**Hand-over note: belt-drive servo motor for gantry loaders**

The customer builds gantry loaders for machine tools and sells them through dealers. He needs an AC servo motor, complete with its toothed belt pulley, for the horizontal travel axis. Dealers will stock it as one unit and swap it on site. We expect 2,000 a year.

**Performance**
- 70 N m at standstill, 230 N m peak, 2,000 rpm.
- Constant reversing, with no lost motion between rotor and belt.
- Shaft angle known within one turn at switch-on. The axis is horizontal and needs no holding with the power off.
- Bearings good for 15,000 h at a mean 1,000 rpm.

**Fits to**
- Machine face 192 mm square, IEC FF215: 180 mm pilot, four M12 on 215 mm, tightened from the motor's side. The plate is 20 mm thick, and the pulley must pass through its 180 mm bore.
- IEC shaft end, 38 x 80 mm, so that dealers can fit other pulleys.
- AT10 belt, 75 mm wide, 360 mm of travel per turn, guided at its far pulley.
- The customer's drive, on 400 to 480 V mains, with its over-temperature input.
- Existing cables: a power plug with a three-pin locking ring for a 52 mm socket, leaving toward the drive end, and a 12-pole M23 feedback plug.

**Room and mass**
- 550 mm behind the mounting face, 115 mm in front, 185 mm above the shaft axis. Otherwise inside the 192 mm square.
- 65 kg at most.

**Surroundings**
- Coolant spray and swarf dust, IP65 with the plugs on, air of 0 to 40 °C. Nobody will clean anything on it.
- Dealers must be able to replace a damaged power connection without cutting a lead.

**Our side**

We are an electric motor works. Winders are scarce, so hand work on the winding must stay low. We have no potting line.

# The design

**What the belt asks of the motor**

1. **Belt pull sets the structure.** At 360 mm a turn, 70 N m pulls 2π × 70 / 0.36 = 1.22 kN, and 230 N m pulls 4.0 kN. To keep the slack side taut at the peak, the belt must load the shaft with about 4.1 kN all the time. That load sizes shaft, bearings and front shield.

2. **Direct drive.** A smaller motor behind a 3:1 reducer would have to run at 6,000 rpm, and its gears add play at every reversal. The rotor therefore drives the pulley directly. The axis needs no holding, so there is no brake.

**Torque inside a 192 mm square, without a fan**

3. **Active size.** Housing walls leave room for a stator of Ø168. With a Ø100 bore and 260 mm of stack, 70 N m needs a gap shear of 70 / (2π × 0.05² × 0.26) = 17 kPa, which is reasonable without forced cooling. A Ø110 bore would shorten the stack but take 5 of the 23 mm of slot depth, and so copper. A fan would allow a shorter motor, but its grille clogs with swarf. Four M5 bosses on the rear shield leave a fan unit possible as an option.

4. **Winding.** 36 slots and eight poles take 18 coils in one layer, each over five teeth. A two-layer winding needs 36 coils and more handwork. Coils are wound on a former and drawn in through the slot mouths. U-shaped films of PET faced with aramid paper line and close each slot, and the end insulators are three bonded layers of the same. Three thermistors, one per phase, trip the drive at 140 °C.

5. **Rotor.** Arc magnets, 3.7 mm thick, sit between ridges on a laminated core under a glass fibre band. Band and stator bore are 0.8 mm apart. Five packs, staggered by 2° each, spread the magnets' edges over one 10° slot pitch against cogging. Each pack has its own key. Stainless balance rings close the ends.

6. **Housing.** A 6063 extrusion gives the constant section, with 24 cooling grooves 8 mm deep, and needs only sawing, machining, deburring and paint. A casting 415 mm long would need draft along its grooves. Corner channels clear the M12 washers, so the flange is bolted from the motor's side. The stator is shrunk in with 0.25 mm. At 100 °C the aluminium outgrows it by about 168 × 80 × 10×10⁻⁶ = 0.13 mm, so 0.12 mm of grip remains, or 0.08 mm with the bore at the top of its H7. The stator's drawing must still limit its outside diameter to keep that. A dowel keys it as well. A lifting bracket, bent from steel 4 mm thick and 40 mm wide, sits on four M5 x 12 in the top. They stand 29 mm off the middle, where the wall over the stator is 16.8 mm thick; in the middle it is 11.6 mm, too thin for the 13 mm thread of an M8 lifting eye. Four times the motor's weight, 57 × 9.81 × 4 = 2.24 kN, bends the bracket, held by screws 58 mm apart, with at most 2,240 × 58 / 4 = 32.5 N m, or 305 MPa, and S355 yields at 355 MPa. A hook must be over 40 mm wide inside to close round the bracket; for a smaller one, a short chain goes through the gap.

**Carrying 4.1 kN on an overhung pulley**

7. **Bearings.** The belt's middle lies 62 mm ahead of the flange face and the bearing centres 31.5 and 418.5 mm behind it. The front bearing carries 4.1 × 480.5 / 387 = 5.1 kN, the rear one 1.0 kN. A 6309, rated at about 55 kN, lasts (55 / 5.1)³ = 1,250 million turns, or about 21,000 h at 1,000 rpm. A 6308, at about 42 kN, gives 9,300 h and fails. The 6309 is located, so heat moves the rear end and not the pulley. The rear 6306 floats against a wave spring.

8. **Steel sleeves in aluminium shields.** At 100 °C an aluminium bore outgrows a 100 mm bearing by about 0.08 mm. Each bearing therefore sits in a knurled steel sleeve, bored to size after pressing. A retainer clamps the front outer ring. Its screws come from the front, because only 4.6 mm is free behind it and an M6 head needs 6.

9. **Shaft.** It is C45. The highest nominal stress is at the Ø38 shoulder by the flange face: 4,100 × 62 = 254 N m gives 47 MPa in bending, and 230 N m gives 21 MPa in shear, together about 60 MPa before the notch. Doubled for the 0.8 mm fillet, 120 MPa stays well below C45's bending fatigue strength of about 250 MPa. The circlip groove takes 4,100 × 80 = 328 N m on Ø42.5, or 44 MPa, but at sharp corners, so its fatigue life is to be tested.

10. **Pulley.** 36 teeth give 360 mm a turn. The Ø112.7 pulley passes through the 180 mm bore. Its teeth begin 23 mm ahead of the flange face, clear of the 20 mm plate, and are 78 mm wide. A key can work loose under reversing, so a bought clamp set rated at 770 N m holds the pulley, 3.3 times the peak. The pulley is turned from 7075 toothed bar.

11. **Shield joint.** The rear bearing's load bends the front joint by 0.99 kN × 401 mm = 400 N m. The worst of the eight M6 takes 400,000 × 80 / 37,700 = 0.85 kN, a tenth of its preload.

**Knowing the angle**

12. **Encoder.** A bought optical single-turn unit sits in a 1:10 taper in the shaft. A bent stainless spring stops its body from turning but yields along the axis. A small board supplies it and sends sine, cosine and absolute angle to the M23 socket.

**Keeping coolant out and the connector replaceable**

13. **Seals.** The shaft seal's lip faces outward, toward the liquid. FKM O-rings close the shields, the encoder cover and the box foot, and a gasket closes the lid. The retainer screws lead inside, so they get bonded seals.

14. **Power connection.** Three 10 mm² leads rise through a silicone bush into a die-cast box; at about 32 A they carry 3.2 A/mm². Their crimped pins lie in a carrier that one M4 draws into the contact insert. With no potting, the box comes off without cutting a lead. The earth pin stands 1.5 mm forward and makes first.

**How the pieces are made at 2,000 a year**

- Shields: A356, gravity die-cast, with 1 mm left on machined faces. Cover, box and lid: A380, pressure die-cast.
- Rotor sheets: stamped from strip with bonding varnish. Stator core: stamped and welded to drawing.
- Shaft, sleeves, balance rings, socket shell and power pins: turned.
- Retainer, encoder spring and lifting bracket: laser-cut, the last two then bent. Films and gasket: cut on rule dies.
- Insert and carrier: phenolic, pressed hot.
- Bought: bearings, seals, magnets, encoder, clamp set, feedback socket, wire and screws.

**Order of assembly and service**

1. Wind, lace and impregnate the stator. Lower it into the housing at 180 °C and feed the leads up through the bush.
2. Build the rotor, balance it, and fit rear bearing, front shield, circlip and seal.
3. Fit pulley and clamp set with the shaft standing on its bare rear end, so that no fitting force passes through a bearing.
4. Guide the rotor in against the magnets' pull, then close the rear shield.
5. Fit box, earth lead, crimped pins and lid.
6. Fit spring, encoder, board and cover, then test. Last, stick on the hot-surface signs and screw on the lifting bracket.

In service the pulley comes off from the front once its clamp is released. The encoder comes off behind its cover, without disturbing a bearing.

**Check against the brief**

The model that follows doesn't have the terminal block asked for below, which holds up its release.

| Target | Verdict |
|---|---|
| 70 / 230 N m, 2,000 rpm | To be tested, with heating in 40 °C air |
| 400 to 480 V drive, over-temperature input | Winding and thermistors laid out for it; to be tested |
| No lost motion | No gears, and no key at the pulley. The rotor's packs are shrunk on 0.01 to 0.11 mm tight, but their keys have 0.05 mm of play: that the loosest fit alone carries 230 / 5 = 46 N m a pack when hot has to be worked out. The belt's play in its teeth to be tested |
| Angle within one turn | Met by the absolute encoder; the customer must say whether his drive reads its signals |
| Bearings 15,000 h | Met by calculation, 21,000 h; grease life to be tested |
| FF215, M12 from behind, 38 x 80 shaft end | Met in size: Ø180 pilot, four Ø14 holes on 215 mm, shaft end Ø38 x 80. Open for other pulleys: the shaft end has no keyway, so they need a clamp set too. The customer must say whether they can take one; if not, the shaft needs a keyway |
| Belt, plate and 180 mm bore | Met: teeth 78 mm wide for 75, 23 mm ahead for 20, Ø112.7 through Ø180 |
| Cable plugs | Met for what the brief gives: Ø52 socket with three ramps, facing the drive end, and a 12-pole M23. Ramps, keyways and pin layout to be compared with the customer's plugs |
| 550 / 115 / 185 mm | Met: 500 / 101 / 165 mm |
| Inside 192 mm square | Met by the motor, apart from the box on top. The feedback socket looks up, as at the side only 96 − 74 = 22 mm is left and a straight plug would stand out. Above it, 185 − 74 = 111 mm is left for the plug and its cable's bend, to be checked on the customer's cable |
| 65 kg | Met by estimate, 57 kg. Dealers can't safely swap that by hand, so a lifting bracket sits on top, over the centre of mass about 200 mm behind the flange face. It must come off before the power plug goes on; its screws then go back in, to keep swarf out of their holes |
| IP65 | To be tested |
| Nothing to clean | No fan or filter; cooling with swarf lying in the grooves to be tested |
| Connector replaced without cutting | Met for socket, carrier and box; missed for a damaged pin, which must be cut off its lead. The leads of winding and thermistors must end on a terminal block in the box, with short pinned leads from there for dealers to swap; the box may have to grow into the 20 mm free above it, which a layout must show to be enough |
| Little winding handwork, no potting | No potting: met. Winding: half the coils of two layers, but 18 lacings and the links between coils stay handwork. Their time per motor has to be worked out; if it is too long, each phase's coils must be wound in one string |

**Trade-offs I accept**

- Plain PET film is normally kept below about 130 °C, 10 °C short of the trip at 140 °C. Slot films and end insulators are therefore of PET faced with aramid paper, class F and good for 155 °C, which costs more. Insulation life needs an endurance test, which must include the shrink fit into the housing at 180 °C.
- The housing may reach 100 °C at full torque and needs guarding from hands. The instructions call for the loader's fence to do that, standing clear of the motor, as a perforated guard close round it would clog with swarf. This stays open until the customer confirms that his fence does so. A hot-surface sign on each side of the housing warns whoever works inside the fence.
- At a steady 2,000 rpm the front bearing's life halves to about 10,500 h.
- The air round the encoder board may reach 90 °C, so its parts are 125 °C grades. The encoder's own temperature limit has yet to be specified to suit.
- The pulley has no side flanges and relies on the guided far pulley.
- Each shield can have up to 0.09 mm of play in the housing, which may set the rotor 0.05 mm off centre in its 0.8 mm gap.
- Slot films have no lead-in and need care in handling.
- Some machined edges on housing, pulley, front shield and socket shell are drawn sharp and would cut. All of them are broken by 0.2 to 0.4 mm, which adds a deburring step.

design.py (build123d, millimetres) builds the pieces and their assembly, and ends with product, the parts list, where each made piece names the folder of its shop programs. Its other words: bodies: what moves as one, the first standing still; joins: how the copies of a body hold; joints: a tree, each at 0 in the pose drawn; cables: drawn only; order: each copy with the way it comes from, and how far; show: about six seconds of the product at work; stands: false if it is held, hung or bolted down; mounted: what a wall, door or bench holds; part_of: the larger machine; in_place: wound, tied or threaded where it sits; yearly: how many are made in a year; spec: the ratings, loads, sizes and flows of such a product; drives: what moves each axis; tolerances: datums, sizes and fits that matter, by piece. Part 1 of 3:

FILE: design.py
"""Permanent magnet AC servo motor, 192 mm flange, 70 N m at standstill, 2,000 rpm, with an AT10 belt pulley.

Pieces on the motor's axis are built along Z, from the flange face (Z = 0) to the rear, with Y up.
Pieces of the connector box are built with X to the rear and Z up, from the middle of its foot.
"""
import functools
import math

from build123d import *


# ---------------------------------------------------------------- all castings and fits
STOCK, SHIELD_STOCK = 0.5, 1  # on faces that are machined: pressure die castings, gravity die castings
DRAFT, CORE_DRAFT = 1.5, 3
LEAD_IN = 0.5
SPIGOT_PLAY = 0.04
CLEARANCE = {3: 3.4, 4: 4.5, 5: 5.5, 6: 6.6}
PITCH = {3: 0.5, 4: 0.7, 5: 0.8, 6: 1, 12: 1.75}
BLIND = {3: (6.5, 8), 4: (8.5, 10), 5: (10, 13)}  # blind holes: depth of the thread and of the drill
CAP_HEAD = {3: (5.5, 2.5), 4: (7, 3), 5: (8.5, 4), 6: (10, 5)}  # ISO 4762: head, key
CORD, CORD_DEPTH, CORD_WIDTH = 2, 1.5, 3  # O-rings and their grooves

# ---------------------------------------------------------------- flange (IEC 60072 FF215)
FLANGE, FLANGE_T, FLANGE_CORNER_D = 192, 17, 245
AXIS_HEIGHT = FLANGE / 2
PILOT_D, PILOT_H, PILOT_BORE = 180, 4, 169
BOLT_CIRCLE, BOLT_HOLE = 215, 14
INNER_RING_D, INNER_RING_BORE = 130, 116
RECESS_Z, WEB = 7, 4.5
POCKET_Z, RIB = 13, 4
PAD_R, PAD_D = 80, 10  # round pads in the four upright and level ribs
CORNER_POCKET_X, CORNER_POCKET_Y, CORNER_POCKET_Z, CORNER_RIB = (30, 66), 89.5, 9, 14
SHIELD_SCREW_AT = (55, 80)
RETAINER_SCREW_R, RETAINER_BOSS_D = 80, 15
RETAINER_HEAD_D, RETAINER_HEAD_Z = 11, 7
SCREW_SEAL = (6.7, 10, 1)  # under the retainer's screws, whose holes lead inside

# ---------------------------------------------------------------- housing
HOUSING, HOUSING_END = 191, 432
HOUSING_L = HOUSING_END - FLANGE_T
GROOVES, GROOVE_W, GROOVE_DEPTH = (37, 48, 57), 5, 8
CHANNEL, CHANNEL_SLOPE = 63, 8  # clears the ISO 7089 washers of the four M12
EXTRUDED_BORE, STOP_BORE, END_BORE = 162, 164, 176  # the stator stops on the bored ledge
SHRINK_FIT = 0.25  # at 100 C the housing outgrows the stator by 0.13, and must still grip it
SPIGOT_L, SPIGOT_BORE, SPIGOT_GROOVE_Z = 9, 165, 3
SHIELD_RING_BORE = 170  # when free: stretched, the O-ring stays in its groove as the spigot goes in
SHIELD_THREAD, SHIELD_DRILL = 16, 20
LEAD_OPENING, LEAD_X = (32, 16), 15  # behind the winding head
BUSH_L, BUSH_WALL, BUSH_RIM, BUSH_GRIP = 10, 1.5, 1, 0.4  # keeps the leads off the opening's edges
BOX_Z = 368
BOX_SEAT, BOX_SEAT_DEPTH = (71, 78, 7), 1  # milled and left bare, for the box, its seal and the earth lug
BOX_SCREW_AT, BOX_SEAL_D, EARTH_AT = ((-18, 18), (11, 23)), 58, (-4, 18)
DOWEL_D, DOWEL_FIT = 4, 0.03  # ISO 2338, in holes reamed under size
STATOR_DOWEL_X, STATOR_DOWEL_L, STATOR_DOWEL_R = -25.5, 12, 82  # keys the stator as it enters its seat
PLATE_SIZE, PLATE_AT = (75, 40), (70, -6)
LABEL_SIZE, LABEL_Z = (25, 114), 35
SIGN_SIZE, SIGN_Z = (50, 50), 150  # warns of the hot housing, on both sides
LIFT_Z, LIFT_SCREW_AT, LIFT_THREAD, LIFT_DRILL = 200, (12, 29), 12, 14  # over the centre of mass, and off the middle, where the wall is thicker
LIFT_T, LIFT_BEND_R, LIFT_W, LIFT_GAP, LIFT_H, LIFT_SPAN = 4, 4, 40, 32, 34, 74  # the gap takes a short chain, or a hook over 40 wide inside
FOIL, FOIL_CORNER = 0.2, 1

# ---------------------------------------------------------------- stator: 36 slots, 8 poles
STACK_Z, STACK_L, SHEET = 84, 260, 0.5
STACK_END = STACK_Z + STACK_L
STATOR_D, STATOR_BORE = 168, 100
SLOTS, TOOTH_W, SLOT_MOUTH, SLOT_LIP = 36, 4.9, 2.6, 1
SLOT_TOP_R, SLOT_ROUND_R = 52.2, 69.4
SEAMS, SEAM_D = 6, 5  # grooves for the welds along the stack
STATOR_KEYWAY_W, STATOR_KEYWAY_R = DOWEL_D + 0.2, STATOR_DOWEL_R - 0.5
LINER_T, CUFF, RESIN_GAP = 0.3, 3, 0.02
WEDGE_R, WEDGE_LAP = 52.6, 3  # the wedge is a U of the same film, whose legs lie inside the liner's
INSULATOR_D, INSULATOR_T, SLOT_PLAY = 156, 1, 0.1  # the end insulators keep the liners off the steel's edges; resin fills the play
COILS, COIL_SPAN = SLOTS // 2, 5  # one layer, each coil over five teeth
HEAD_START, HEAD_L, HEAD_T, HEAD_R = 12, 30, 6.4, (57.5, 75)
LACES = 9
THERMISTOR_D, THERMISTOR_L = 3, 10

# ---------------------------------------------------------------- rotor
POLES, PACKS, SKEW = 8, 5, 2
PACK_L = STACK_L / PACKS
PER_PACK = round(PACK_L / SHEET)
CORE_D, CORE_BORE, CORE_FIT = 90, 50, 0.05
KEY_W, KEY_L, KEY_DEPTH, KEY_FIT, KEY_PLAY = 5, 50, 3, 0.02, 0.05  # DIN 6885 A: one for each pack, P9 in the shaft
WINDOW_R, WINDOW = 34, (20, 11)
RIDGE_W, RIDGE_H = 6, 1
MAGNET_T, MAGNET_ARC, MAGNET_L = 3.7, 36, PACK_L - 0.4
BAND_T, BAND_LAP = 0.5, 4  # the band laps onto both balance rings, and holds them when heat eases their fit
RING_D, RING_T, RING_HUB_D, RING_L = CORE_D + 2 * MAGNET_T - 0.1, 5, 62, 10

# ---------------------------------------------------------------- shaft and bearings
SHAFT_D, SHAFT_L = 38, 80  # IEC 60072 shaft end, k6, without keyway
CENTRE_MOUTH, CENTRE_THREAD, CENTRE_DRILL = 16, 28, 37  # DIN 332 DS M12
FRONT_BEARING, FRONT_BEARING_Z = (45, 100, 25), 19  # 6309, located
REAR_BEARING, REAR_BEARING_Z = (30, 72, 19), 409  # 6306, floating
FRONT_BEARING_END, REAR_BEARING_END = FRONT_BEARING_Z + FRONT_BEARING[2], REAR_BEARING_Z + REAR_BEARING[2]
SEAT_FIT = 0.01  # k5 on the shaft
COLLAR_D, REAR_COLLAR_D, STUB_D, SHAFT_END = 56, 40, 24, 452
CIRCLIP_GROOVE_D, CIRCLIP_GROOVE_W, CIRCLIP_T, CIRCLIP_PLAY = 42.5, 1.85, 1.75, 0.05  # DIN 471
SEAL_D, SEAL_W, SEAL_SEAT_L, SEAL_LEAD_IN = 62, 7, 7.5, (0.25, 1)  # DIN 3760
SEAL_LIP_D = 60  # passes the spread circlip, and the tube that presses on the inner ring
SEAL_TRACK = (6, 13)  # hardened under the lip
SEAL_TRACK_D = FRONT_BEARING[0] - 0.1  # within the h11 of DIN 3760: the inner ring passes without scoring it
HUB_D, HUB_SHOULDER_D, HUB_RIB_H = 122, 90, 20
RETAINER_T, RETAINER_D, RETAINER_BORE, RETAINER_ARM = 8, 116, 88, 14
RETAINER_PILOT_D, RETAINER_PILOT_L = FRONT_BEARING[1] + 0.1, 3  # centres it on the bearing's outer ring
BEARING_GRIP = 0.3  # the retainer's arms spring so far onto their bosses, and clamp the ring with 1 to 3.7 kN
# Both bearings sit in steel sleeves, each held in the hot shield by its knurl
# A sleeve's bore is sized last, bored after pressing and true to the shield's spigot: H6 in front, G6 for the floating ring
FRONT_SLEEVE_D, FRONT_SLEEVE_FIT, FRONT_SLEEVE_PLAY = 108, 0.1, 0.01
SLEEVE_D, SLEEVE_L, SLEEVE_FIT, SLEEVE_PLAY, SLEEVE_KNURL_L = 80, 24, 0.09, 0.02, 8
WAVE_SPRING = (61, 71, 0.6)  # bore, outside, strip
TAPER_D, TAPER_L, TAPER = 9.25, 14, 1 / 10  # the encoder's taper seat
REAR_CENTRE_MOUTH = 12  # a 60 degree centre, which keeps the tailstock off the taper
TAPER_THREAD, TAPER_DRILL = 25, 29

# ---------------------------------------------------------------- rear shield, encoder and cover
REAR_D, REAR_T, LUG_D = 189, 12, 15
REAR_FACE = HOUSING_END + REAR_T
FAN_BOSS_R, FAN_BOSS_D, FAN_BOSS_H = 88, 11, 14  # for the optional fan unit
REAR_HUB_D, REAR_OPENING = 91, 58
SEAT_D, SEAT_BORE, SEAT_LIP_H, COVER_SEAL_D = 111, 92, 2, 99
COVER_BORE, COVER_L, COVER_WALL, COVER_FLANGE_T = 96, 56, 3, 5
SEAT_LIP_D = COVER_BORE - 0.1
COVER_SCREW_R, COVER_EAR_D = 61, 12
COVER_LAND_D = COVER_EAR_D + 1  # under each ear, milled level with the cover's seat
SEAT_REACH = COVER_SCREW_R + (COVER_LAND_D + 1) / 2
FEEDBACK_ANGLE = 90  # the socket looks up, so that its plug stays within the flange's width
FEEDBACK_X, FEEDBACK_Z, FEEDBACK_FLANGE, FEEDBACK_HOLES, FEEDBACK_BORE = 54, 477, 25, 19.8, 20  # M23 socket
FEEDBACK_T, FEEDBACK_THREAD, FEEDBACK_DRILL = 3.5, 5.5, 6.5  # its flange with the flat seal; the holes are blind
ENCODER_D, ENCODER_L, ENCODER_HUB_D, ENCODER_Z = 58, 30, 16, SHAFT_END + 3
ENCODER_PAD, ENCODER_PAD_X, ENCODER_PAD_Z = 7, 30, 10  # for the torque spring's tongues
SPRING_T, SPRING_BEND_R, SPRING_Y, SPRING_BORE, SPRING_H = 0.4, 1.6, 33, 40, 9  # its plate stands so high on two legs
SPRING_LEG_W, SPRING_SCREW_AT, SPRING_D = 22, (7, 41), 91
SPRING_TONGUE_W, SPRING_EDGE, SPRING_SETTING = 12, 3.5, 1  # the slots take 1 mm either way
BOARD_D, BOARD_T, BOARD_BORE, BOARD_SCREW_R, BOARD_POST_H = 58, 1.6, 10, 24, 3
BOARD_Z = ENCODER_Z + ENCODER_L + BOARD_POST_H
BOARD_PLUG_Y, HEAD_PLUG_Y = 21, -21

# ---------------------------------------------------------------- connector box and power socket
BOX, BOX_WALL = 68, 4
BOX_ROOM, BOX_FLOOR, BOX_OPENING = 58, 4, (53, 47)
SEAM_Z, SEAM_ANGLE = 34, 37  # the slanted joint between base and lid
BROW_X, BROW_W, BROW_Z = -46, 52, (31, 41)
BROW_CORE_AT, BROW_CORE_D, BROW_CORE_Z = (-34.5, 26), 5.5, 37  # a core pin in each thick corner
BROW_SLOT_AT, BROW_SLOT_Z = (-39.5, 22), 55  # and a shallower slot from it
SOCKET_Z, BARREL_D, BARREL_X = 43.5, 50, -62
WIRE_BORE = 44  # passes the contact carrier
LID_T, LID_WALL, LID_W, LID_DRAFT = 7, 3, 63, 8
LID_TOP, LID_RIDGE = 67.5, 70.5
LID_BACK = [(13, LID_TOP), (27, 56), (31.5, 16)]
LID_SCREW_X, LID_SCREW_Y, LID_FLUTE_D, LID_BOSS = -4, 30.5, 9, (16, 9)
GASKET_T, GASKET_DEPTH, GASKET_PLAY = 1.5, 1.2, 0.2  # 45 Shore A, stuck into a recess of the lid
LID_RIM, LID_SCREW_LAND, GASKET_CORNER = 1.6, 3, 3.2  # the bare rim and lands bear on the base, and so earth the lid
SHELL_D, SHELL_L, SHELL_BORE, SHELL_MOUTH_L = 52, 22, 45, 17
SHELL_SPIGOT_D, SHELL_SPIGOT_L, SHELL_FIT = 45, 16, 0.06
SHELL_DOWEL_Z, SHELL_DOWEL_L = 30, 6  # from below, through barrel and spigot
BAYONETS, BAYONET_START, BAYONET_W = 3, 10, 2.5  # ramps for the pins of the plug's ring
BAYONET_RAMP = [(-8, -2), (0, 0), (30, 6.5), (60, 10.5), (90, 13), (120, 15.3), (150, 17.5), (162, 18.3), (170, 17.7)]  # angle and depth: over a crest into a pocket
KEYWAYS, KEYWAY_DEPTH, KEYWAY_CORNER = {90: 6.5, -8: 3.5, -50: 3.5, 188: 3.5, 230: 3.5}, 1.2, 1.5  # angle and width: the plug enters one way only
INSERT_D, INSERT_SETBACK = 43, 0.5
INSERT_TAIL_D, INSERT_HOLLOW_D, INSERT_COLLAR_L = 41, 37, 3  # its tail shrouds the crimp barrels: 8 mm to earth
INSERT_PLAY, INSERT_DRAFT = 0.2, 0.6
INSERT_BOSS_D, INSERT_BOSS_END, NUT_D, NUT_L = 10, 29.5, 5, 8  # round a moulded-in M4 nut
CARRIER_D, CARRIER_FLANGE_D, CARRIER_FLANGE_T, CARRIER_HEAD_D = 34, 43.4, 3, 8
PIN_R, PIN_WELL_D, PIN_TIP = 14, 11, 3
SIGNAL_R, SIGNAL_WELL_D = (6, 16.5), 5.5
SIGNAL_SHANK_D, SIGNAL_COLLAR, SIGNAL_SLEEVE_D = 2.6, (3.8, 2), 7
PIN_D, PIN_COLLAR, PIN_SHANK_D, PIN_L, PIN_CUP = 4.5, (8, 2), 6.2, 29, (4.6, 8)
PIN_SEAT, EARTH_LEAD = 21, 1.5  # the earth pin stands further forward: it makes first and breaks last

# ---------------------------------------------------------------- pulley: 36 teeth AT10, on a 38 x 65 clamp set
TEETH, PULLEY_D, PULLEY_HUB_D, PULLEY_MOUTH = 36, 112.7, 96, (68, 15)
PULLEY_FRONT, PULLEY_TEETH_END, PULLEY_BACK = -101, -23, -2
TOOTH_DEPTH, TOOTH_GAP, TOOTH_ANGLE, TOOTH_ROUND = 2.35, 5, 25, 0.6
CLAMP_D, CLAMP_L, CLAMP_Z = 65, 20, -74
CLAMP_SCREWS, CLAMP_CONE_L, CLAMP_WALL = 14, 8, (1.2, 2.8)
PULLEY_BORE, CLAMP_GRIP = SHAFT_D + 0.04, 0.04
CLAMP_FLOOR = CLAMP_Z + CLAMP_L + 3  # room for the screws' tips, and to release the rear cone
CLAMP_R = (SHAFT_D + CLAMP_D) / 4


# ================================================================ sketches and places that several pieces share
def tan(angle):
    return math.tan(math.radians(angle))


def ring_of(r, count, first=0):
    return [polar(r, first + 360 / count * k) for k in range(count)]


def four_ways(corners):
    """Corners (x, y, ...) from the top of a square piece to its diagonal, repeated all round."""
    quarter = [*corners, *[(y, x, *rest) for x, y, *rest in reversed(corners)]]
    out = []
    for _ in range(4):
        out += quarter
        quarter = [(y, -x, *rest) for x, y, *rest in quarter]
    return out


SHIELD_SCREWS = four_ways([SHIELD_SCREW_AT])
RETAINER_SCREWS = ring_of(RETAINER_SCREW_R, 4, 45)
COVER_SCREWS = ring_of(COVER_SCREW_R, 4, 45)
FAN_BOSSES = ring_of(FAN_BOSS_R, 4, 45)
SPRING_SCREWS = [(a * SPRING_SCREW_AT[0], b * SPRING_SCREW_AT[1]) for a in (-1, 1) for b in (-1, 1)]
BOARD_SCREWS = ring_of(BOARD_SCREW_R, 2)
BOX_SCREWS = [(x, side * y) for x, y in BOX_SCREW_AT for side in (-1, 1)]
LIFT_SCREWS = [(a * LIFT_SCREW_AT[0], b * LIFT_SCREW_AT[1]) for a in (-1, 1) for b in (-1, 1)]
FEEDBACK_SCREWS = ring_of(FEEDBACK_HOLES / math.sqrt(2), 4, 45)
LID_SCREWS = [(LID_SCREW_X, side * LID_SCREW_Y) for side in (-1, 1)]
BROW_CORES = [(BROW_CORE_AT[0], side * BROW_CORE_AT[1]) for side in (-1, 1)]
POWER_PINS, EARTH_PIN = ring_of(PIN_R, 4), 1  # U, earth, V, W
SIGNAL_WELLS = [*ring_of(SIGNAL_R[0], 4, 45), *ring_of(SIGNAL_R[1], 4, 45)]
SIGNAL_PINS = SIGNAL_WELLS[4:6]  # the other wells are blind

MOTOR = Plane((0, 0, AXIS_HEIGHT), x_dir=(0, 1, 0), z_dir=(1, 0, 0))  # in the product
BOX_FOOT = Plane((0, HOUSING / 2 - BOX_SEAT_DEPTH, BOX_Z), x_dir=(0, 0, 1), z_dir=(0, 1, 0))  # on the motor
LIFT_SEAT = Plane((0, HOUSING / 2, LIFT_Z), x_dir=(0, 0, 1), z_dir=(0, 1, 0))  # on the motor
FEEDBACK_PAD = Plane((FEEDBACK_X, 0, FEEDBACK_Z), x_dir=(0, 1, 0), z_dir=(1, 0, 0))  # on the cover
SEAM = Plane((0, 0, SEAM_Z), x_dir=(1, 0, -tan(SEAM_ANGLE)), z_dir=(tan(SEAM_ANGLE), 0, 1))  # in the box
MOUTH = Plane((BARREL_X - SHELL_L, 0, SOCKET_Z), x_dir=(0, 1, 0), z_dir=(1, 0, 0))  # in the box


def corner_arc(before, corner, after):
    """Start, middle and end of the arc that rounds a corner (u, v, radius)."""
    point = Vector(corner[:2])
    a, b = (Vector(before[:2]) - point).normalized(), (Vector(after[:2]) - point).normalized()
    half = math.radians(a.get_angle(b)) / 2
    reach, rise = corner[2] / math.tan(half), corner[2] * (1 / math.sin(half) - 1)
    return point + a * reach, point + (a + b).normalized() * rise, point + b * reach


def edges_through(corners):
    """Lines (start, None, end) and arcs (start, middle, end) once round the corners."""
    turns = [corner_arc(corners[k - 1], c, corners[(k + 1) % len(corners)]) if len(c) == 3 else (Vector(c), None, Vector(c)) for k, c in enumerate(corners)]
    edges = []
    for turn, following in zip(turns, turns[1:] + turns[:1]):
        edges += [turn] * bool(turn[1]) + [(turn[2], None, following[0])]
    return edges


def outline(corners, plane=Plane.XY):
    """A face through corners (u, v) or (u, v, radius)."""
    with BuildSketch(plane) as sketch:
        with BuildLine():
            for start, middle, end in edges_through(corners):
                ThreePointArc(start, middle, end) if middle else Line(start, end)
        make_face()
    return sketch.sketch


def half_section(corners):
    """Half the section of a round piece: corners (r, z) or (r, z, radius)."""
    return outline(corners, Plane.XZ)


def tube(bore, d, start, end, edge=0):
    """Half the section of a ring, with its four edges broken."""
    a, b = bore / 2, d / 2
    if not edge:
        return half_section([(a, start), (b, start), (b, end), (a, end)])
    return half_section([(a + edge, start), (b - edge, start), (b, start + edge), (b, end - edge),
                    (b - edge, end), (a + edge, end), (a, end - edge), (a, start + edge)])


def circles(places, d, plane=Plane.XY):
    with BuildSketch(plane) as sketch:
        with Locations(*places):
            Circle(d / 2)
    return sketch.sketch


def level(z):
    return Plane.XY.offset(z)


def drafted(sketch, height, angle):
    """Pads or pockets from a level sketch, up or down by height, whose sides lean in by the angle."""
    pads = []
    for face in sketch.faces():
        with BuildPart() as pad:
            extrude(face, abs(height), dir=(0, 0, height))
            draft([f for f in pad.faces() if abs(f.normal_at().Z) < 0.01], Plane(face.center(), z_dir=(0, 0, height)), angle)
        pads.append(pad.part)
    return pads


def flat_edges(part, z):
    """The edges round the faces that lie at height z."""
    return part.faces().filter_by(Plane.XY).filter_by_position(Axis.Z, z - 0.01, z + 0.01).edges()


def spigot(face, way):
    """A shield's spigot, from its foot to its tip: corners (r, z), with the O-ring's groove and a lead-in."""
    r, floor = (END_BORE - SPIGOT_PLAY) / 2, END_BORE / 2 - CORD_DEPTH
    steps = [(r, 0), (r, SPIGOT_GROOVE_Z), (floor, SPIGOT_GROOVE_Z), (floor, SPIGOT_GROOVE_Z + CORD_WIDTH),
             (r, SPIGOT_GROOVE_Z + CORD_WIDTH), (r, SPIGOT_L - 1), (r - LEAD_IN, SPIGOT_L)]
    return [(a, face + way * b) for a, b in steps]


# ================================================================ housing
def housing_corners():
    top, floor = HOUSING / 2, HOUSING / 2 - GROOVE_DEPTH
    corners = []
    for x in GROOVES:
        left, right = x - GROOVE_W / 2, x + GROOVE_W / 2
        corners += [(left, top, 0.6), (left, floor, 1.5), (right, floor, 1.5), (right, top, 0.6)]
    return four_ways([*corners, (CHANNEL, top, 1), (CHANNEL, CHANNEL + CHANNEL_SLOPE, 5)])


HOUSING_MOUTH = (0.6, 2)  # lead-in for the O-rings: across, along
STATOR_SEAT_D, STATOR_STOP_L = STATOR_D - SHRINK_FIT, 4
FRONT_BORE_END, STATOR_SEAT_END, REAR_BORE_START = STACK_Z - STATOR_STOP_L, STACK_END + 0.5, STACK_END + 3
BOX_WALL_REACH = 14  # through the wall under the box


def make_housing():
    r, seat, (across, along) = END_BORE / 2, STATOR_SEAT_D / 2, HOUSING_MOUTH
    with BuildPart() as housing:
        extrude(outline(housing_corners(), level(FLANGE_T)), HOUSING_L, dir=(0, 0, 1))
        revolve(half_section([(0, FLANGE_T), (r + across, FLANGE_T), (r, FLANGE_T + along), (r, FRONT_BORE_END),
                         (STOP_BORE / 2, FRONT_BORE_END), (STOP_BORE / 2, STACK_Z), (seat, STACK_Z),
                         (seat, STATOR_SEAT_END), (seat + 1, REAR_BORE_START), (r, REAR_BORE_START),
                         (r, HOUSING_END - along), (r + across, HOUSING_END), (0, HOUSING_END)]), Axis.Z, mode=Mode.SUBTRACT)
        extrude(circles(SHIELD_SCREWS, 6, level(FLANGE_T)), SHIELD_THREAD, mode=Mode.SUBTRACT)
        extrude(circles(SHIELD_SCREWS, 5, level(FLANGE_T)), SHIELD_DRILL, mode=Mode.SUBTRACT)
        extrude(circles(SHIELD_SCREWS, 6, level(HOUSING_END)), -SHIELD_THREAD, mode=Mode.SUBTRACT)
        extrude(circles(SHIELD_SCREWS, 5, level(HOUSING_END)), -SHIELD_DRILL, mode=Mode.SUBTRACT)
        # Under the connector box: its seat, the way for the leads, the seal, five screws and the stator's dowel
        with BuildSketch(BOX_FOOT):
            RectangleRounded(*BOX_SEAT)
        extrude(amount=BOX_SEAT_DEPTH, mode=Mode.SUBTRACT)
        with BuildSketch(BOX_FOOT):
            with Locations((LEAD_X, 0)):
                SlotOverall(*LEAD_OPENING, rotation=90)
        extrude(amount=-BOX_WALL_REACH, mode=Mode.SUBTRACT)
        with BuildSketch(BOX_FOOT):
            Circle(BOX_SEAL_D / 2 + CORD_WIDTH)
            Circle(BOX_SEAL_D / 2, mode=Mode.SUBTRACT)
        extrude(amount=-CORD_DEPTH, mode=Mode.SUBTRACT)
        for places, d in ((BOX_SCREWS, 4), ([EARTH_AT], 5), ([(STATOR_DOWEL_X, 0)], DOWEL_D - DOWEL_FIT)):
            extrude(circles(places, d, BOX_FOOT), -BOX_WALL_REACH, mode=Mode.SUBTRACT)
        # Blind holes for the lifting bracket
        extrude(circles(LIFT_SCREWS, 5, LIFT_SEAT), -LIFT_THREAD, mode=Mode.SUBTRACT)
        extrude(circles(LIFT_SCREWS, 5 - PITCH[5], LIFT_SEAT), -LIFT_DRILL, mode=Mode.SUBTRACT)
    return housing.part


def make_lead_bush():
    with BuildPart() as bush:
        for grown, height in ((2 * BUSH_RIM, BUSH_WALL), (BUSH_GRIP, -BUSH_L)):
            with BuildSketch():
                SlotOverall(*[size + grown for size in LEAD_OPENING], rotation=90)
            extrude(amount=height)
        with BuildSketch():
            SlotOverall(*[size - 2 * BUSH_WALL for size in LEAD_OPENING], rotation=90)
        extrude(amount=BUSH_L, both=True, mode=Mode.SUBTRACT)
    return bush.part


def make_foil(length, width):
    with BuildPart() as foil:
        with BuildSketch():
            RectangleRounded(length, width, FOIL_CORNER)
        extrude(amount=FOIL)
    return foil.part


def make_rating_plate():
    return make_foil(*PLATE_SIZE)


def make_stock_label():
    return make_foil(*LABEL_SIZE)


def make_hot_surface_sign():
    return make_foil(*SIGN_SIZE)


def make_lifting_bracket():
    """An arch across the motor's top, built up from the underside of its feet."""
    t, r, gap, foot = LIFT_T, LIFT_BEND_R, LIFT_GAP / 2, LIFT_SPAN / 2
    side = [(gap, LIFT_H - t, r), (gap, 0, r + t), (foot, 0), (foot, t), (gap + t, t, r), (gap + t, LIFT_H, r + t)]
    with BuildPart() as bracket:
        extrude(outline([*side, *[(-y, *rest) for y, *rest in reversed(side)]], Plane.YZ), LIFT_W / 2, both=True)
        extrude(circles(LIFT_SCREWS, CLEARANCE[5]), t, mode=Mode.SUBTRACT)
    return bracket.part


# ================================================================ front shield
FRONT_PARTING = FLANGE_T + SHIELD_STOCK
RETAINER_Z = FRONT_BEARING_END - RETAINER_PILOT_L
HUB_END = RETAINER_Z - BEARING_GRIP
FRONT_SLEEVE_L = HUB_END - FRONT_BEARING_Z - 0.2
SEAL_END = RECESS_Z + SEAL_SEAT_L


def ring_pockets():
    """Eight pockets between the pilot and the inner ring."""
    with BuildSketch() as sketch:
        Circle(PILOT_BORE / 2 - SHIELD_STOCK)
        Circle(INNER_RING_D / 2, mode=Mode.SUBTRACT)
        with PolarLocations(PAD_R, 4):
            Rectangle(40, RIB, mode=Mode.SUBTRACT)
            Circle(PAD_D / 2, mode=Mode.SUBTRACT)
        with PolarLocations(0, 4, 45):
            Polygon((60, -1), (90, -13), (90, 13), (60, 1), align=None, mode=Mode.SUBTRACT)
        fillet(sketch.vertices(), 2)
    return sketch.sketch


def corner_pockets():
    """Two pockets in each corner, each with the head of a shield screw in it."""
    near, far = CORNER_POCKET_X
    with BuildSketch(level(-SHIELD_STOCK)) as sketch:
        Polygon((near, near + CORNER_RIB / math.sqrt(2)), (far, far + CORNER_RIB / math.sqrt(2)),
                (far, CORNER_POCKET_Y), (near, CORNER_POCKET_Y), align=None)
        Circle(PILOT_D / 2 + 1, mode=Mode.SUBTRACT)
        fillet(sketch.vertices(), 1.6)
        mirror(about=Plane.YZ)
        mirror(about=Plane.XZ)
        mirror(about=Plane((0, 0, 0), z_dir=(1, -1, 0)))
    return sketch.sketch


@functools.cache
def cast_front_shield():
    pilot, hub, bearing = PILOT_D / 2 + SHIELD_STOCK, HUB_D / 2, FRONT_SLEEVE_D / 2 - SHIELD_STOCK
    seal, shoulder, tip = SEAL_D / 2 - SHIELD_STOCK, HUB_SHOULDER_D / 2, FLANGE_T + SPIGOT_L
    with BuildPart() as shield:
        with BuildSketch(level(FRONT_PARTING), mode=Mode.PRIVATE) as plate:
            Rectangle(FLANGE, FLANGE)
            Circle(FLANGE_CORNER_D / 2, mode=Mode.INTERSECT)
            fillet(plate.vertices(), 5)
        add(drafted(plate.sketch, -FRONT_PARTING - SHIELD_STOCK, 1))
        # Front: pilot, pockets and the recess round the seal
        revolve(half_section([(0, -SHIELD_STOCK), (PILOT_BORE / 2, -SHIELD_STOCK), (PILOT_BORE / 2 - 0.1, 0), (0, 0)]), Axis.Z, mode=Mode.SUBTRACT)
        revolve(half_section([(PILOT_BORE / 2, -SHIELD_STOCK), (PILOT_BORE / 2 + 0.3, -PILOT_H - SHIELD_STOCK),
                         (pilot - 0.2, -PILOT_H - SHIELD_STOCK), (pilot, -SHIELD_STOCK)]), Axis.Z)
        add(drafted(ring_pockets(), POCKET_Z, CORE_DRAFT), mode=Mode.SUBTRACT)
        add(drafted(corner_pockets(), CORNER_POCKET_Z + SHIELD_STOCK, CORE_DRAFT), mode=Mode.SUBTRACT)
        with BuildSketch(mode=Mode.PRIVATE) as recess:
            Circle(INNER_RING_BORE / 2)
            with PolarLocations(INNER_RING_BORE / 2 + 3, 4, 45):
                Circle(PAD_D / 2 + 0.5, mode=Mode.SUBTRACT)
            fillet(recess.vertices(), 3)
        add(drafted(recess.sketch, RECESS_Z, CORE_DRAFT), mode=Mode.SUBTRACT)
        extrude(circles(RETAINER_SCREWS, RETAINER_HEAD_D - 2 * SHIELD_STOCK), RETAINER_HEAD_Z - SHIELD_STOCK, taper=CORE_DRAFT, mode=Mode.SUBTRACT)
        for floor in (POCKET_Z, CORNER_POCKET_Z, RECESS_Z):
            fillet(flat_edges(shield, floor), 0.9)
        # Rear: spigot, bearing hub, ribs and the bosses of the retainer
        revolve(half_section([(SPIGOT_BORE / 2 - 0.5, FRONT_PARTING), (END_BORE / 2 + SHIELD_STOCK + 0.2, FRONT_PARTING),
                         (END_BORE / 2 + SHIELD_STOCK - 0.1, tip), (SPIGOT_BORE / 2, tip)]), Axis.Z)
        extrude(circles([(0, 0)], 2 * hub, level(FRONT_PARTING)), HUB_END + SHIELD_STOCK - FRONT_PARTING, taper=DRAFT)
        extrude(circles(RETAINER_SCREWS, RETAINER_BOSS_D - 1, level(FRONT_PARTING)), HUB_END + SHIELD_STOCK - FRONT_PARTING, taper=DRAFT)
        with BuildSketch(level(FRONT_PARTING)):
            with PolarLocations((hub + RETAINER_SCREW_R) / 2 - 2, 4, 45):
                Rectangle(RETAINER_SCREW_R - hub, RIB + 1)
        extrude(amount=HUB_RIB_H, taper=DRAFT)
        fillet([e for e in flat_edges(shield, FRONT_PARTING) if math.hypot(*tuple(e @ 0.5)[:2]) < FLANGE / 2 - 2], 1.5)
        revolve(half_section([(0, RECESS_Z), (seal + 0.1, RECESS_Z), (seal - 0.3, SEAL_END - SHIELD_STOCK), (SEAL_LIP_D / 2 - SHIELD_STOCK, SEAL_END - SHIELD_STOCK),
                         (SEAL_LIP_D / 2 - SHIELD_STOCK - 0.2, SEAL_END + 2), (seal + 5, SEAL_END + 2), (seal + 5.3, RECESS_Z + WEB, 1.5),
                         (shoulder - 0.4, RECESS_Z + WEB, 1.5), (shoulder, FRONT_BEARING_Z + SHIELD_STOCK), (bearing - 0.6, FRONT_BEARING_Z + SHIELD_STOCK),
                         (bearing + 0.2, HUB_END + SHIELD_STOCK), (0, HUB_END + SHIELD_STOCK)]), Axis.Z, mode=Mode.SUBTRACT)
        # Cored holes, which are drilled out
        extrude(circles(ring_of(BOLT_CIRCLE / 2, 4, 45), BOLT_HOLE - 2 * SHIELD_STOCK, level(-SHIELD_STOCK)), FRONT_PARTING + SHIELD_STOCK, taper=DRAFT, mode=Mode.SUBTRACT)
        for height in (-FRONT_PARTING, HUB_END + SHIELD_STOCK - FRONT_PARTING):
            extrude(circles(RETAINER_SCREWS, 4.2, level(FRONT_PARTING)), height, taper=-1, mode=Mode.SUBTRACT)
    return shield.part


def make_front_shield():
    bearing, seal, out, (across, along) = FRONT_SLEEVE_D / 2, SEAL_D / 2, FLANGE, SEAL_LEAD_IN
    with BuildPart() as shield:
        add(cast_front_shield())
        # Turned: flange face and pilot; joint face and spigot; seats of the seal and of the bearing's sleeve
        revolve(half_section([(PILOT_BORE / 2, -PILOT_H), (PILOT_D / 2 - LEAD_IN, -PILOT_H), (PILOT_D / 2, LEAD_IN - PILOT_H), (PILOT_D / 2, 0),
                         (out, 0), (out, -10), (PILOT_BORE / 2, -10)]), Axis.Z, mode=Mode.SUBTRACT)
        revolve(half_section([(out, FLANGE_T), *spigot(FLANGE_T, 1), (END_BORE / 2 - LEAD_IN - SPIGOT_PLAY / 2, HUB_END), (0, HUB_END), (0, 50), (out, 50)]),
                Axis.Z, mode=Mode.SUBTRACT)
        revolve(half_section([(0, RECESS_Z), (seal + across, RECESS_Z), (seal, RECESS_Z + along), (seal, SEAL_END), (SEAL_LIP_D / 2, SEAL_END),
                         (SEAL_LIP_D / 2, FRONT_BEARING_Z), (bearing, FRONT_BEARING_Z), (bearing, HUB_END - LEAD_IN),
                         (bearing + LEAD_IN, HUB_END), (0, HUB_END)]), Axis.Z, mode=Mode.SUBTRACT)
        extrude(circles(ring_of(BOLT_CIRCLE / 2, 4, 45), BOLT_HOLE), FLANGE_T, mode=Mode.SUBTRACT)
        extrude(circles([*SHIELD_SCREWS, *RETAINER_SCREWS], CLEARANCE[6]), HUB_END, mode=Mode.SUBTRACT)
        extrude(circles(RETAINER_SCREWS, RETAINER_HEAD_D, level(-PILOT_H)), PILOT_H + RETAINER_HEAD_Z, mode=Mode.SUBTRACT)
    return shield.part


def retainer_outline():
    with BuildSketch() as sketch:
        Circle(RETAINER_D / 2)
        for angle in (45, 135):
            SlotCenterToCenter(2 * RETAINER_SCREW_R, RETAINER_ARM, rotation=angle)
        fillet([v for v in sketch.vertices() if abs(Vector(v).length - RETAINER_D / 2) < 0.01 and min(abs(v.X), abs(v.Y)) > 1], 20)
        Circle(RETAINER_BORE / 2, mode=Mode.SUBTRACT)
    return sketch.sketch


def make_bearing_retainer():
    pilot = RETAINER_PILOT_D / 2
    with BuildPart() as retainer:
        extrude(retainer_outline(), RETAINER_T)
        revolve(half_section([(0, 0), (pilot + LEAD_IN, 0), (pilot, LEAD_IN), (pilot, RETAINER_PILOT_L), (0, RETAINER_PILOT_L)]), Axis.Z, mode=Mode.SUBTRACT)
        extrude(circles(RETAINER_SCREWS, 6), RETAINER_T, mode=Mode.SUBTRACT)
    return retainer.part


def make_front_sleeve():
    with BuildPart() as sleeve:
        revolve(tube(FRONT_BEARING[1] + FRONT_SLEEVE_PLAY, FRONT_SLEEVE_D + FRONT_SLEEVE_FIT, 0, FRONT_SLEEVE_L, LEAD_IN), Axis.Z)
    return sleeve.part


# ================================================================ rear shield and encoder cover
REAR_PARTING = HOUSING_END - SHIELD_STOCK
SLEEVE_Z = HOUSING_END - SLEEVE_L
REAR_FLOOR = HOUSING_END + WEB
SPRING_LEG_Y = SPRING_Y + SPRING_BEND_R  # the inner faces of the torque spring's legs


def rear_pockets():
    """Eight pockets between the cover's seat and the rim."""
    with BuildSketch(level(REAR_FACE)) as sketch:
        Circle(REAR_D / 2 - 5)
        Circle(SEAT_D / 2 + 0.5, mode=Mode.SUBTRACT)
        with PolarLocations(75, 8):
            Rectangle(50, RIB, mode=Mode.SUBTRACT)
        with Locations(*COVER_SCREWS):
            Circle(COVER_EAR_D / 2 + 0.7, mode=Mode.SUBTRACT)
        with Locations(*FAN_BOSSES):
            Circle(FAN_BOSS_D / 2 + 0.7, mode=Mode.SUBTRACT)
        fillet([v for v in sketch.vertices() if abs(v.Y) > 1], 2)
    return sketch.sketch


@functools.cache
def cast_rear_shield():
    sleeve, tip, top = SLEEVE_D / 2 - SHIELD_STOCK, HOUSING_END - SPIGOT_L, REAR_FACE + SEAT_LIP_H
    with BuildPart() as shield:
        with BuildSketch(level(REAR_PARTING)) as plate:
            Circle(REAR_D / 2)
            with Locations(*SHIELD_SCREWS):
                Circle(LUG_D / 2)
            fillet([v for v in plate.vertices() if abs(Vector(v).length - REAR_D / 2) < 0.01 and abs(v.Y) > 1], 2)
        extrude(amount=REAR_FACE - REAR_PARTING, taper=DRAFT)
        add(drafted(rear_pockets(), REAR_FLOOR - REAR_FACE, CORE_DRAFT), mode=Mode.SUBTRACT)
        extrude(circles(FAN_BOSSES, FAN_BOSS_D, level(REAR_FACE)), FAN_BOSS_H, taper=DRAFT)
        # The cover's seat with the lands of its ears, and the recess and pads of the torque spring
        extrude(circles([(0, 0)], SEAT_D, level(REAR_FACE)), SHIELD_STOCK, taper=DRAFT)
        extrude(circles(COVER_SCREWS, COVER_LAND_D, level(REAR_FACE)), SHIELD_STOCK, taper=DRAFT)
        extrude(circles([(0, 0)], COVER_BORE + 2 * SHIELD_STOCK, level(REAR_FACE)), SEAT_LIP_H, taper=DRAFT)
        with BuildSketch(level(top), mode=Mode.PRIVATE) as recess:
            Circle(SEAT_BORE / 2)
            with PolarLocations(SPRING_LEG_Y + 2 + 10, 2, 90):
                RectangleRounded(20, SPRING_LEG_W + 2, 2, mode=Mode.SUBTRACT)
            fillet([v for v in recess.vertices() if abs(v.Y) > SPRING_SCREW_AT[1] + 1], 2)
        add(drafted(recess.sketch, REAR_FLOOR - top, CORE_DRAFT), mode=Mode.SUBTRACT)
        fillet(flat_edges(shield, REAR_FLOOR), 0.9)
        # Inside: spigot, hub and ribs
        revolve(half_section([(SPIGOT_BORE / 2 - 0.5, REAR_PARTING), (END_BORE / 2 + SHIELD_STOCK + 0.2, REAR_PARTING),
                         (END_BORE / 2 + SHIELD_STOCK - 0.1, tip), (SPIGOT_BORE / 2, tip)]), Axis.Z)
        extrude(circles([(0, 0)], REAR_HUB_D, level(REAR_PARTING)), SLEEVE_Z - SHIELD_STOCK - REAR_PARTING, taper=DRAFT)
        with BuildSketch(level(REAR_PARTING)):
            with PolarLocations((REAR_HUB_D + SPIGOT_BORE) / 4, 8, 22.5):
                Rectangle((SPIGOT_BORE - REAR_HUB_D) / 2 + 4, RIB)
        extrude(amount=-7, taper=2)
        fillet([e for e in flat_edges(shield, REAR_PARTING) if math.hypot(*tuple(e @ 0.5)[:2]) < REAR_D / 2 - 2], 1.5)
        revolve(half_section([(0, SLEEVE_Z - SHIELD_STOCK), (sleeve + 0.2, SLEEVE_Z - SHIELD_STOCK), (sleeve - 0.6, REAR_PARTING), (REAR_OPENING / 2 - 0.3, REAR_PARTING),
                         (REAR_OPENING / 2, REAR_FLOOR), (0, REAR_FLOOR)]), Axis.Z, mode=Mode.SUBTRACT)
    return shield.part


def make_rear_shield():
    sleeve, lip, top = SLEEVE_D / 2, SEAT_LIP_D / 2, REAR_FACE + SEAT_LIP_H
    groove = COVER_SEAL_D / 2
    with BuildPart() as shield:
        add(cast_rear_shield())
        revolve(half_section([(FLANGE, HOUSING_END), *spigot(HOUSING_END, -1), (END_BORE / 2 - LEAD_IN - SPIGOT_PLAY / 2, SLEEVE_Z), (sleeve + LEAD_IN, SLEEVE_Z),
                         (sleeve, SLEEVE_Z + LEAD_IN), (sleeve, HOUSING_END), (0, HOUSING_END), (0, SLEEVE_Z - 5), (FLANGE, SLEEVE_Z - 5)]),
                Axis.Z, mode=Mode.SUBTRACT)
        # Milled: the cover's seat with its lands and its groove, and the pads of the torque spring
        revolve(half_section([(lip, top), (lip, REAR_FACE), (groove, REAR_FACE), (groove, REAR_FACE - CORD_DEPTH), (groove + CORD_WIDTH, REAR_FACE - CORD_DEPTH),
                         (groove + CORD_WIDTH, REAR_FACE), (SEAT_REACH, REAR_FACE), (SEAT_REACH, top)]), Axis.Z, mode=Mode.SUBTRACT)
        extrude(circles([(0, 0)], SEAT_BORE, level(REAR_FACE)), SEAT_LIP_H, mode=Mode.SUBTRACT)
        extrude(circles(SHIELD_SCREWS, CLEARANCE[6], level(HOUSING_END)), REAR_T, mode=Mode.SUBTRACT)
        for places, d, face in ((SPRING_SCREWS, 3, REAR_FACE), (COVER_SCREWS, 4, REAR_FACE), (FAN_BOSSES, 5, REAR_FACE + FAN_BOSS_H)):
            thread, drill = BLIND[d]
            extrude(circles(places, d, level(face)), -thread, mode=Mode.SUBTRACT)
            extrude(circles(places, d - PITCH[d], level(face)), -drill, mode=Mode.SUBTRACT)
    return shield.part


def make_bearing_sleeve():
    with BuildPart() as sleeve:
        revolve(tube(REAR_BEARING[1] + SLEEVE_PLAY, SLEEVE_D + SLEEVE_FIT, 0, SLEEVE_L, LEAD_IN), Axis.Z)
    return sleeve.part


COVER_END = REAR_FACE + COVER_L


@functools.cache
def cast_encoder_cover():
    face, bore = REAR_FACE - STOCK, COVER_BORE / 2 - STOCK
    lean = COVER_L * tan(DRAFT)
    with BuildPart() as cover:
        with BuildSketch(level(face)) as flange:
            Circle(SEAT_D / 2)
            for angle in (45, 135):
                SlotCenterToCenter(2 * COVER_SCREW_R, COVER_EAR_D, rotation=angle)
            fillet([v for v in flange.vertices() if abs(Vector(v).length - SEAT_D / 2) < 0.01 and abs(v.Y) > 1], 4)
        extrude(amount=COVER_FLANGE_T + STOCK, taper=2)
        revolve(half_section([(0, face), (bore + COVER_WALL + STOCK, face), (bore + COVER_WALL + STOCK - lean, COVER_END, 5), (0, COVER_END)]), Axis.Z)
        with BuildSketch(level(face)):  # the pad of the feedback socket
            with Locations((FEEDBACK_X + 1.2 - 10, 0)):
                RectangleRounded(20, FEEDBACK_FLANGE + 5, 2)
        extrude(amount=FEEDBACK_Z + FEEDBACK_FLANGE / 2 + 2 - face, taper=1)
        revolve(half_section([(0, face), (bore, face), (bore - lean, COVER_END - COVER_WALL, 2.5), (0, COVER_END - COVER_WALL)]), Axis.Z, mode=Mode.SUBTRACT)
    return cover.part


COVER_REGISTER_L = SEAT_LIP_H + 1


def make_encoder_cover():
    with BuildPart() as cover:
        add(cast_encoder_cover())
        revolve(half_section([(0, REAR_FACE - 1), (FLANGE, REAR_FACE - 1), (FLANGE, REAR_FACE), (COVER_BORE / 2 + 0.3, REAR_FACE), (COVER_BORE / 2, REAR_FACE + 0.3),
                         (COVER_BORE / 2, REAR_FACE + COVER_REGISTER_L), (0, REAR_FACE + COVER_REGISTER_L)]), Axis.Z, mode=Mode.SUBTRACT)
        extrude(circles(COVER_SCREWS, CLEARANCE[4], level(REAR_FACE)), COVER_FLANGE_T, mode=Mode.SUBTRACT)
        with BuildSketch(FEEDBACK_PAD):
            with Locations((0, 5)):
                Rectangle(2 * FEEDBACK_FLANGE, FEEDBACK_FLANGE + 14)
        extrude(amount=3, mode=Mode.SUBTRACT)
        extrude(circles([(0, 0)], FEEDBACK_BORE, FEEDBACK_PAD), -12, mode=Mode.SUBTRACT)
        extrude(circles(FEEDBACK_SCREWS, 3, FEEDBACK_PAD), -FEEDBACK_THREAD, mode=Mode.SUBTRACT)
        extrude(circles(FEEDBACK_SCREWS, 3 - PITCH[3], FEEDBACK_PAD), -FEEDBACK_DRILL, mode=Mode.SUBTRACT)
    return cover.part


SPRING_X = ENCODER_PAD_X - SPRING_BEND_R
SPRING_SLOT_Z = ENCODER_Z + ENCODER_PAD_Z - REAR_FACE
SPRING_TOP = SPRING_SLOT_Z + SPRING_SETTING + SPRING_EDGE


def torque_spring_plate():
    """Eight sides, with a leg or a tongue on every second one."""
    x, y = SPRING_LEG_W / 2, SPRING_TONGUE_W / 2
    half = [(SPRING_X, -y), (SPRING_X, y), (x, SPRING_Y), (-x, SPRING_Y)]
    with BuildSketch() as sketch:
        Polygon(*half, *[(-u, -v) for u, v in half], align=None)
        Circle(SPRING_BORE / 2, mode=Mode.SUBTRACT)
    return sketch.sketch


def make_torque_spring():
    """A plate that stands on two legs and holds the encoder by two tongues: 170 N/mm across the axis, 8 along it, 2,000 N m a radian round it."""
    t, r, leg, tongue, toe = SPRING_T, SPRING_BEND_R, SPRING_LEG_Y, ENCODER_PAD_X, SPRING_D / 2
    under, top, root = SPRING_H, SPRING_H + SPRING_T, SPRING_BORE / 2 + 2
    leg_side = [(root, under), (leg, under, r), (leg, 0, r + t), (toe, 0), (toe, t), (leg + t, t, r), (leg + t, top, r + t), (root, top)]
    tongue_side = [(root, top), (root, under), (tongue + t, under, r + t), (tongue + t, SPRING_TOP), (tongue, SPRING_TOP), (tongue, top, r)]
    with BuildPart() as spring:
        extrude(outline(leg_side, Plane.YZ), SPRING_LEG_W / 2, both=True)
        extrude(circles([(0, 0)], SPRING_D), top, mode=Mode.INTERSECT)
        extrude(circles(SPRING_SCREWS, CLEARANCE[3]), t, mode=Mode.SUBTRACT)
        extrude(outline(tongue_side, Plane.XZ), SPRING_TONGUE_W / 2, both=True)
        with BuildSketch(Plane.YZ):
            with Locations((0, SPRING_SLOT_Z)):
                SlotCenterToCenter(2 * SPRING_SETTING, CLEARANCE[3], rotation=90)
        extrude(amount=toe, mode=Mode.SUBTRACT)
        mirror(about=Plane.YZ)
        mirror(about=Plane.XZ)
        extrude(Pos(0, 0, under) * torque_spring_plate(), t, dir=(0, 0, 1))
    return spring.part


def make_encoder_board():
    with BuildPart() as board:
        with BuildSketch():
            Circle(BOARD_D / 2)
            Circle(BOARD_BORE / 2, mode=Mode.SUBTRACT)
            with Locations(*BOARD_SCREWS):
                Circle(3.2 / 2, mode=Mode.SUBTRACT)
        extrude(amount=BOARD_T)
    return board.part


# ================================================================ stator
HALF_SLOT = 180 / SLOTS
SLOT_ROUND = SLOT_ROUND_R * math.sin(math.radians(HALF_SLOT)) - TOOTH_W / 2

def slot_flank(x, inset=0):
    """Half the width of the slot on the X axis, between teeth of even width."""
    return x * tan(HALF_SLOT) - (TOOTH_W / 2 + inset) / math.cos(math.radians(HALF_SLOT))


def slot_corners(start, inset=0):
    """The slot from x = start to its round bottom."""
    x, radius = SLOT_ROUND_R + SLOT_ROUND - inset, SLOT_ROUND - inset - 0.02
    return [(start, -slot_flank(start, inset)), (x, -slot_flank(x, inset), radius), (x, slot_flank(x, inset), radius), (start, slot_flank(start, inset))]


def slot_punch(inset=0):
    bore, mouth = STATOR_BORE / 2, SLOT_MOUTH / 2
    return [(bore - 1, -mouth), (bore + SLOT_LIP, -mouth), *slot_corners(SLOT_TOP_R + inset, inset), (bore + SLOT_LIP, mouth), (bore - 1, mouth)]


SEAM_GROOVES = ring_of(STATOR_D / 2 + 1, SEAMS, HALF_SLOT)


def make_stator_core():
    """505 varnished laminations of 0.5 mm, welded along six grooves, as one body."""
    slot = outline(slot_punch())
    with BuildPart() as core:
        with BuildSketch(level(STACK_Z)):
            Circle(STATOR_D / 2)
            Circle(STATOR_BORE / 2, mode=Mode.SUBTRACT)
            with PolarLocations(0, SLOTS):
                add(slot, mode=Mode.SUBTRACT)
            with Locations(*SEAM_GROOVES):
                Circle(SEAM_D / 2, mode=Mode.SUBTRACT)
            with Locations((0, STATOR_D / 2)):
                Rectangle(STATOR_KEYWAY_W, STATOR_D - 2 * STATOR_KEYWAY_R, mode=Mode.SUBTRACT)
        extrude(amount=STACK_L)
    return core.part


def make_end_insulator():
    slot = outline(slot_punch(SLOT_PLAY))
    with BuildPart() as insulator:
        with BuildSketch():
            Circle(INSULATOR_D / 2)
            Circle(STATOR_BORE / 2 + SLOT_PLAY, mode=Mode.SUBTRACT)
            with PolarLocations(0, SLOTS):
                add(slot, mode=Mode.SUBTRACT)
        extrude(amount=INSULATOR_T)
    return insulator.part


LINER_L = STACK_L + 2 * CUFF
LINER_BEND_R = SLOT_ROUND - SLOT_PLAY - RESIN_GAP - LINER_T
LINER_LEG = (SLOT_ROUND_R - WEDGE_R) * math.cos(math.radians(HALF_SLOT))
WEDGE_BEND_R = WEDGE_R * math.sin(math.radians(HALF_SLOT)) - TOOTH_W / 2 - SLOT_PLAY - 2 * (RESIN_GAP + LINER_T)


def make_film_channel(bend_r, leg, way):
    """A U of film about the middle of its round, with its legs along the teeth: way 1 opens to the bore, -1 to the slot's bottom."""
    r = bend_r + LINER_T / 2
    root, run = Vector(polar(r, 90 + HALF_SLOT)), Vector(polar(-way * leg, HALF_SLOT))
    with BuildPart() as channel:
        with BuildSketch():
            with BuildLine():
                ThreePointArc(root, (way * r, 0), (root.X, -root.Y))
                Line(root, root + run)
                Line((root.X, -root.Y), (root.X + run.X, -root.Y - run.Y))
            trace(line_width=LINER_T)
        extrude(amount=LINER_L, dir=(0, 0, 1))
    return channel.part


def make_slot_liner():
    return make_film_channel(LINER_BEND_R, LINER_LEG, 1)


def make_slot_wedge():
    return make_film_channel(WEDGE_BEND_R, WEDGE_LAP, -1)


COIL_ANGLE = COIL_SPAN * 360 / SLOTS


def head_radius(angle):
    """Each coil's head winds outward from slot to slot, so that it passes its neighbours."""
    return HEAD_R[0] + (HEAD_R[1] - HEAD_R[0]) * angle / COIL_ANGLE


def make_stator_coil():
    """Eight turns of seven wires, their heads wrapped in aramid tape against the other phases: one body about the stack's middle."""
    half, inset = STACK_L / 2, SLOT_PLAY + LINER_T + 2 * RESIN_GAP
    a, b, c, d = slot_corners(WEDGE_R, inset)
    bar = [(*a, 0.4), b, c, (*d, 0.4)]
    lap, capped = WEDGE_R + WEDGE_LAP, inset + LINER_T + RESIN_GAP
    step = [(x, slot_flank(x, by)) for x, by in ((lap + 0.5, inset), (lap, capped), (WEDGE_R, capped))]
    in_slot = [b, c, *step, *[(x, -y) for x, y in reversed(step)]]
    angles = (-4, COIL_ANGLE / 2, COIL_ANGLE + 4)
    with BuildPart() as coil:
        with BuildSketch(level(half + HEAD_START)):
            with BuildLine():
                inner, outer = ([polar(head_radius(t) + side * HEAD_T / 2, t) for t in angles] for side in (-1, 1))
                ThreePointArc(*inner)
                ThreePointArc(*outer)
                Line(inner[0], outer[0])
                Line(inner[2], outer[2])
            make_face()
        extrude(amount=HEAD_L - HEAD_START, dir=(0, 0, 1))
        fillet(flat_edges(coil, half + HEAD_L).filter_by(GeomType.CIRCLE), 2.5)
        for angle in (0, COIL_ANGLE):
            turned, r, t = Plane.XY.rotated((0, 0, angle)), head_radius(angle), HEAD_T / 2 - 1.2
            knuckle = [(r - t, -2.8, 0.4), (r + t, -2.8, 1.5), (r + t, 2.8, 1.5), (r - t, 2.8, 0.4)]
            extrude(outline(in_slot, turned), half + CUFF + 0.5, dir=(0, 0, 1))
            loft([outline(bar, turned.offset(half + CUFF + 0.5)), outline(knuckle, turned.offset(half + HEAD_START))], ruled=True)
        mirror(about=Plane.XY)
        # The wires of the rear head part for a thermistor
        extrude(circles([polar(head_radius(COIL_ANGLE / 2), COIL_ANGLE / 2)], THERMISTOR_D + 2 * RESIN_GAP, level(half + HEAD_L)), -THERMISTOR_L, mode=Mode.SUBTRACT)
    return coil.part


HEAD_BORE, HEAD_D = 2 * head_radius(-4) - HEAD_T, 2 * head_radius(COIL_ANGLE + 4) + HEAD_T


def make_lacing():
    """One turn of tape round the winding head."""
    with BuildPart() as lace:
        with BuildSketch(Plane.XZ):
            with Locations(((HEAD_BORE + HEAD_D) / 4, (HEAD_START + HEAD_L) / 2)):
                Rectangle((HEAD_D - HEAD_BORE) / 2 + 0.8, HEAD_L - HEAD_START + 0.8)
                Rectangle((HEAD_D - HEAD_BORE) / 2, HEAD_L - HEAD_START, mode=Mode.SUBTRACT)
        extrude(amount=1, both=True)
    return lace.part


def make_capsule(d, length):
    with BuildPart() as capsule:
        Cylinder(d / 2, length, rotation=(90, 0, 0))
        fillet(capsule.edges().filter_by(GeomType.CIRCLE), d / 5)
    return capsule.part


# ================================================================ rotor
def rotor_outline():
    """Ridges between the magnets' beds place the poles."""
    with BuildSketch() as sketch:
        Circle(CORE_D / 2)
        with PolarLocations(CORE_D / 2 - 1, POLES):
            RectangleRounded(2 * (RIDGE_H + 1), RIDGE_W, 0.4)
    return sketch.sketch


KEY_FLOOR = CORE_BORE / 2 - KEY_DEPTH
KEY_NOTCH_R, KEYWAY_L = KEY_FLOOR + KEY_W + 0.3, KEY_L + 0.2


def make_rotor_lamination():
    with BuildPart() as lamination:
        extrude(rotor_outline(), SHEET)
        with BuildSketch():
            Circle(CORE_BORE / 2)
            with Locations((0, KEY_NOTCH_R / 2)):
                RectangleRounded(KEY_W + KEY_PLAY, KEY_NOTCH_R, 0.3)
            with PolarLocations(WINDOW_R, POLES, 180 / POLES):
                SlotOverall(*WINDOW, rotation=90)
        extrude(amount=SHEET, mode=Mode.SUBTRACT)
    return lamination.part


def pack_angle(pack):
    """The packs are staggered over one slot pitch against cogging; their keys lie on alternate sides of the shaft."""
    return (pack - PACKS // 2) * SKEW + pack % 2 * 180


def pack_middle(pack):
    return STACK_Z + (pack + 0.5) * PACK_L


def key_bed(pack):
    """The floor of a pack's keyway, with X along the shaft."""
    return Plane(Rot(0, 0, pack_angle(pack)) * Plane((0, KEY_FLOOR, pack_middle(pack)), x_dir=(0, 0, 1), z_dir=(0, 1, 0)).location)


def make_key():
    with BuildPart() as key:
        with BuildSketch():
            SlotOverall(KEY_L, KEY_W)
        extrude(amount=KEY_W)
        chamfer(key.edges().filter_by(Plane.XY), 0.3)
    return key.part
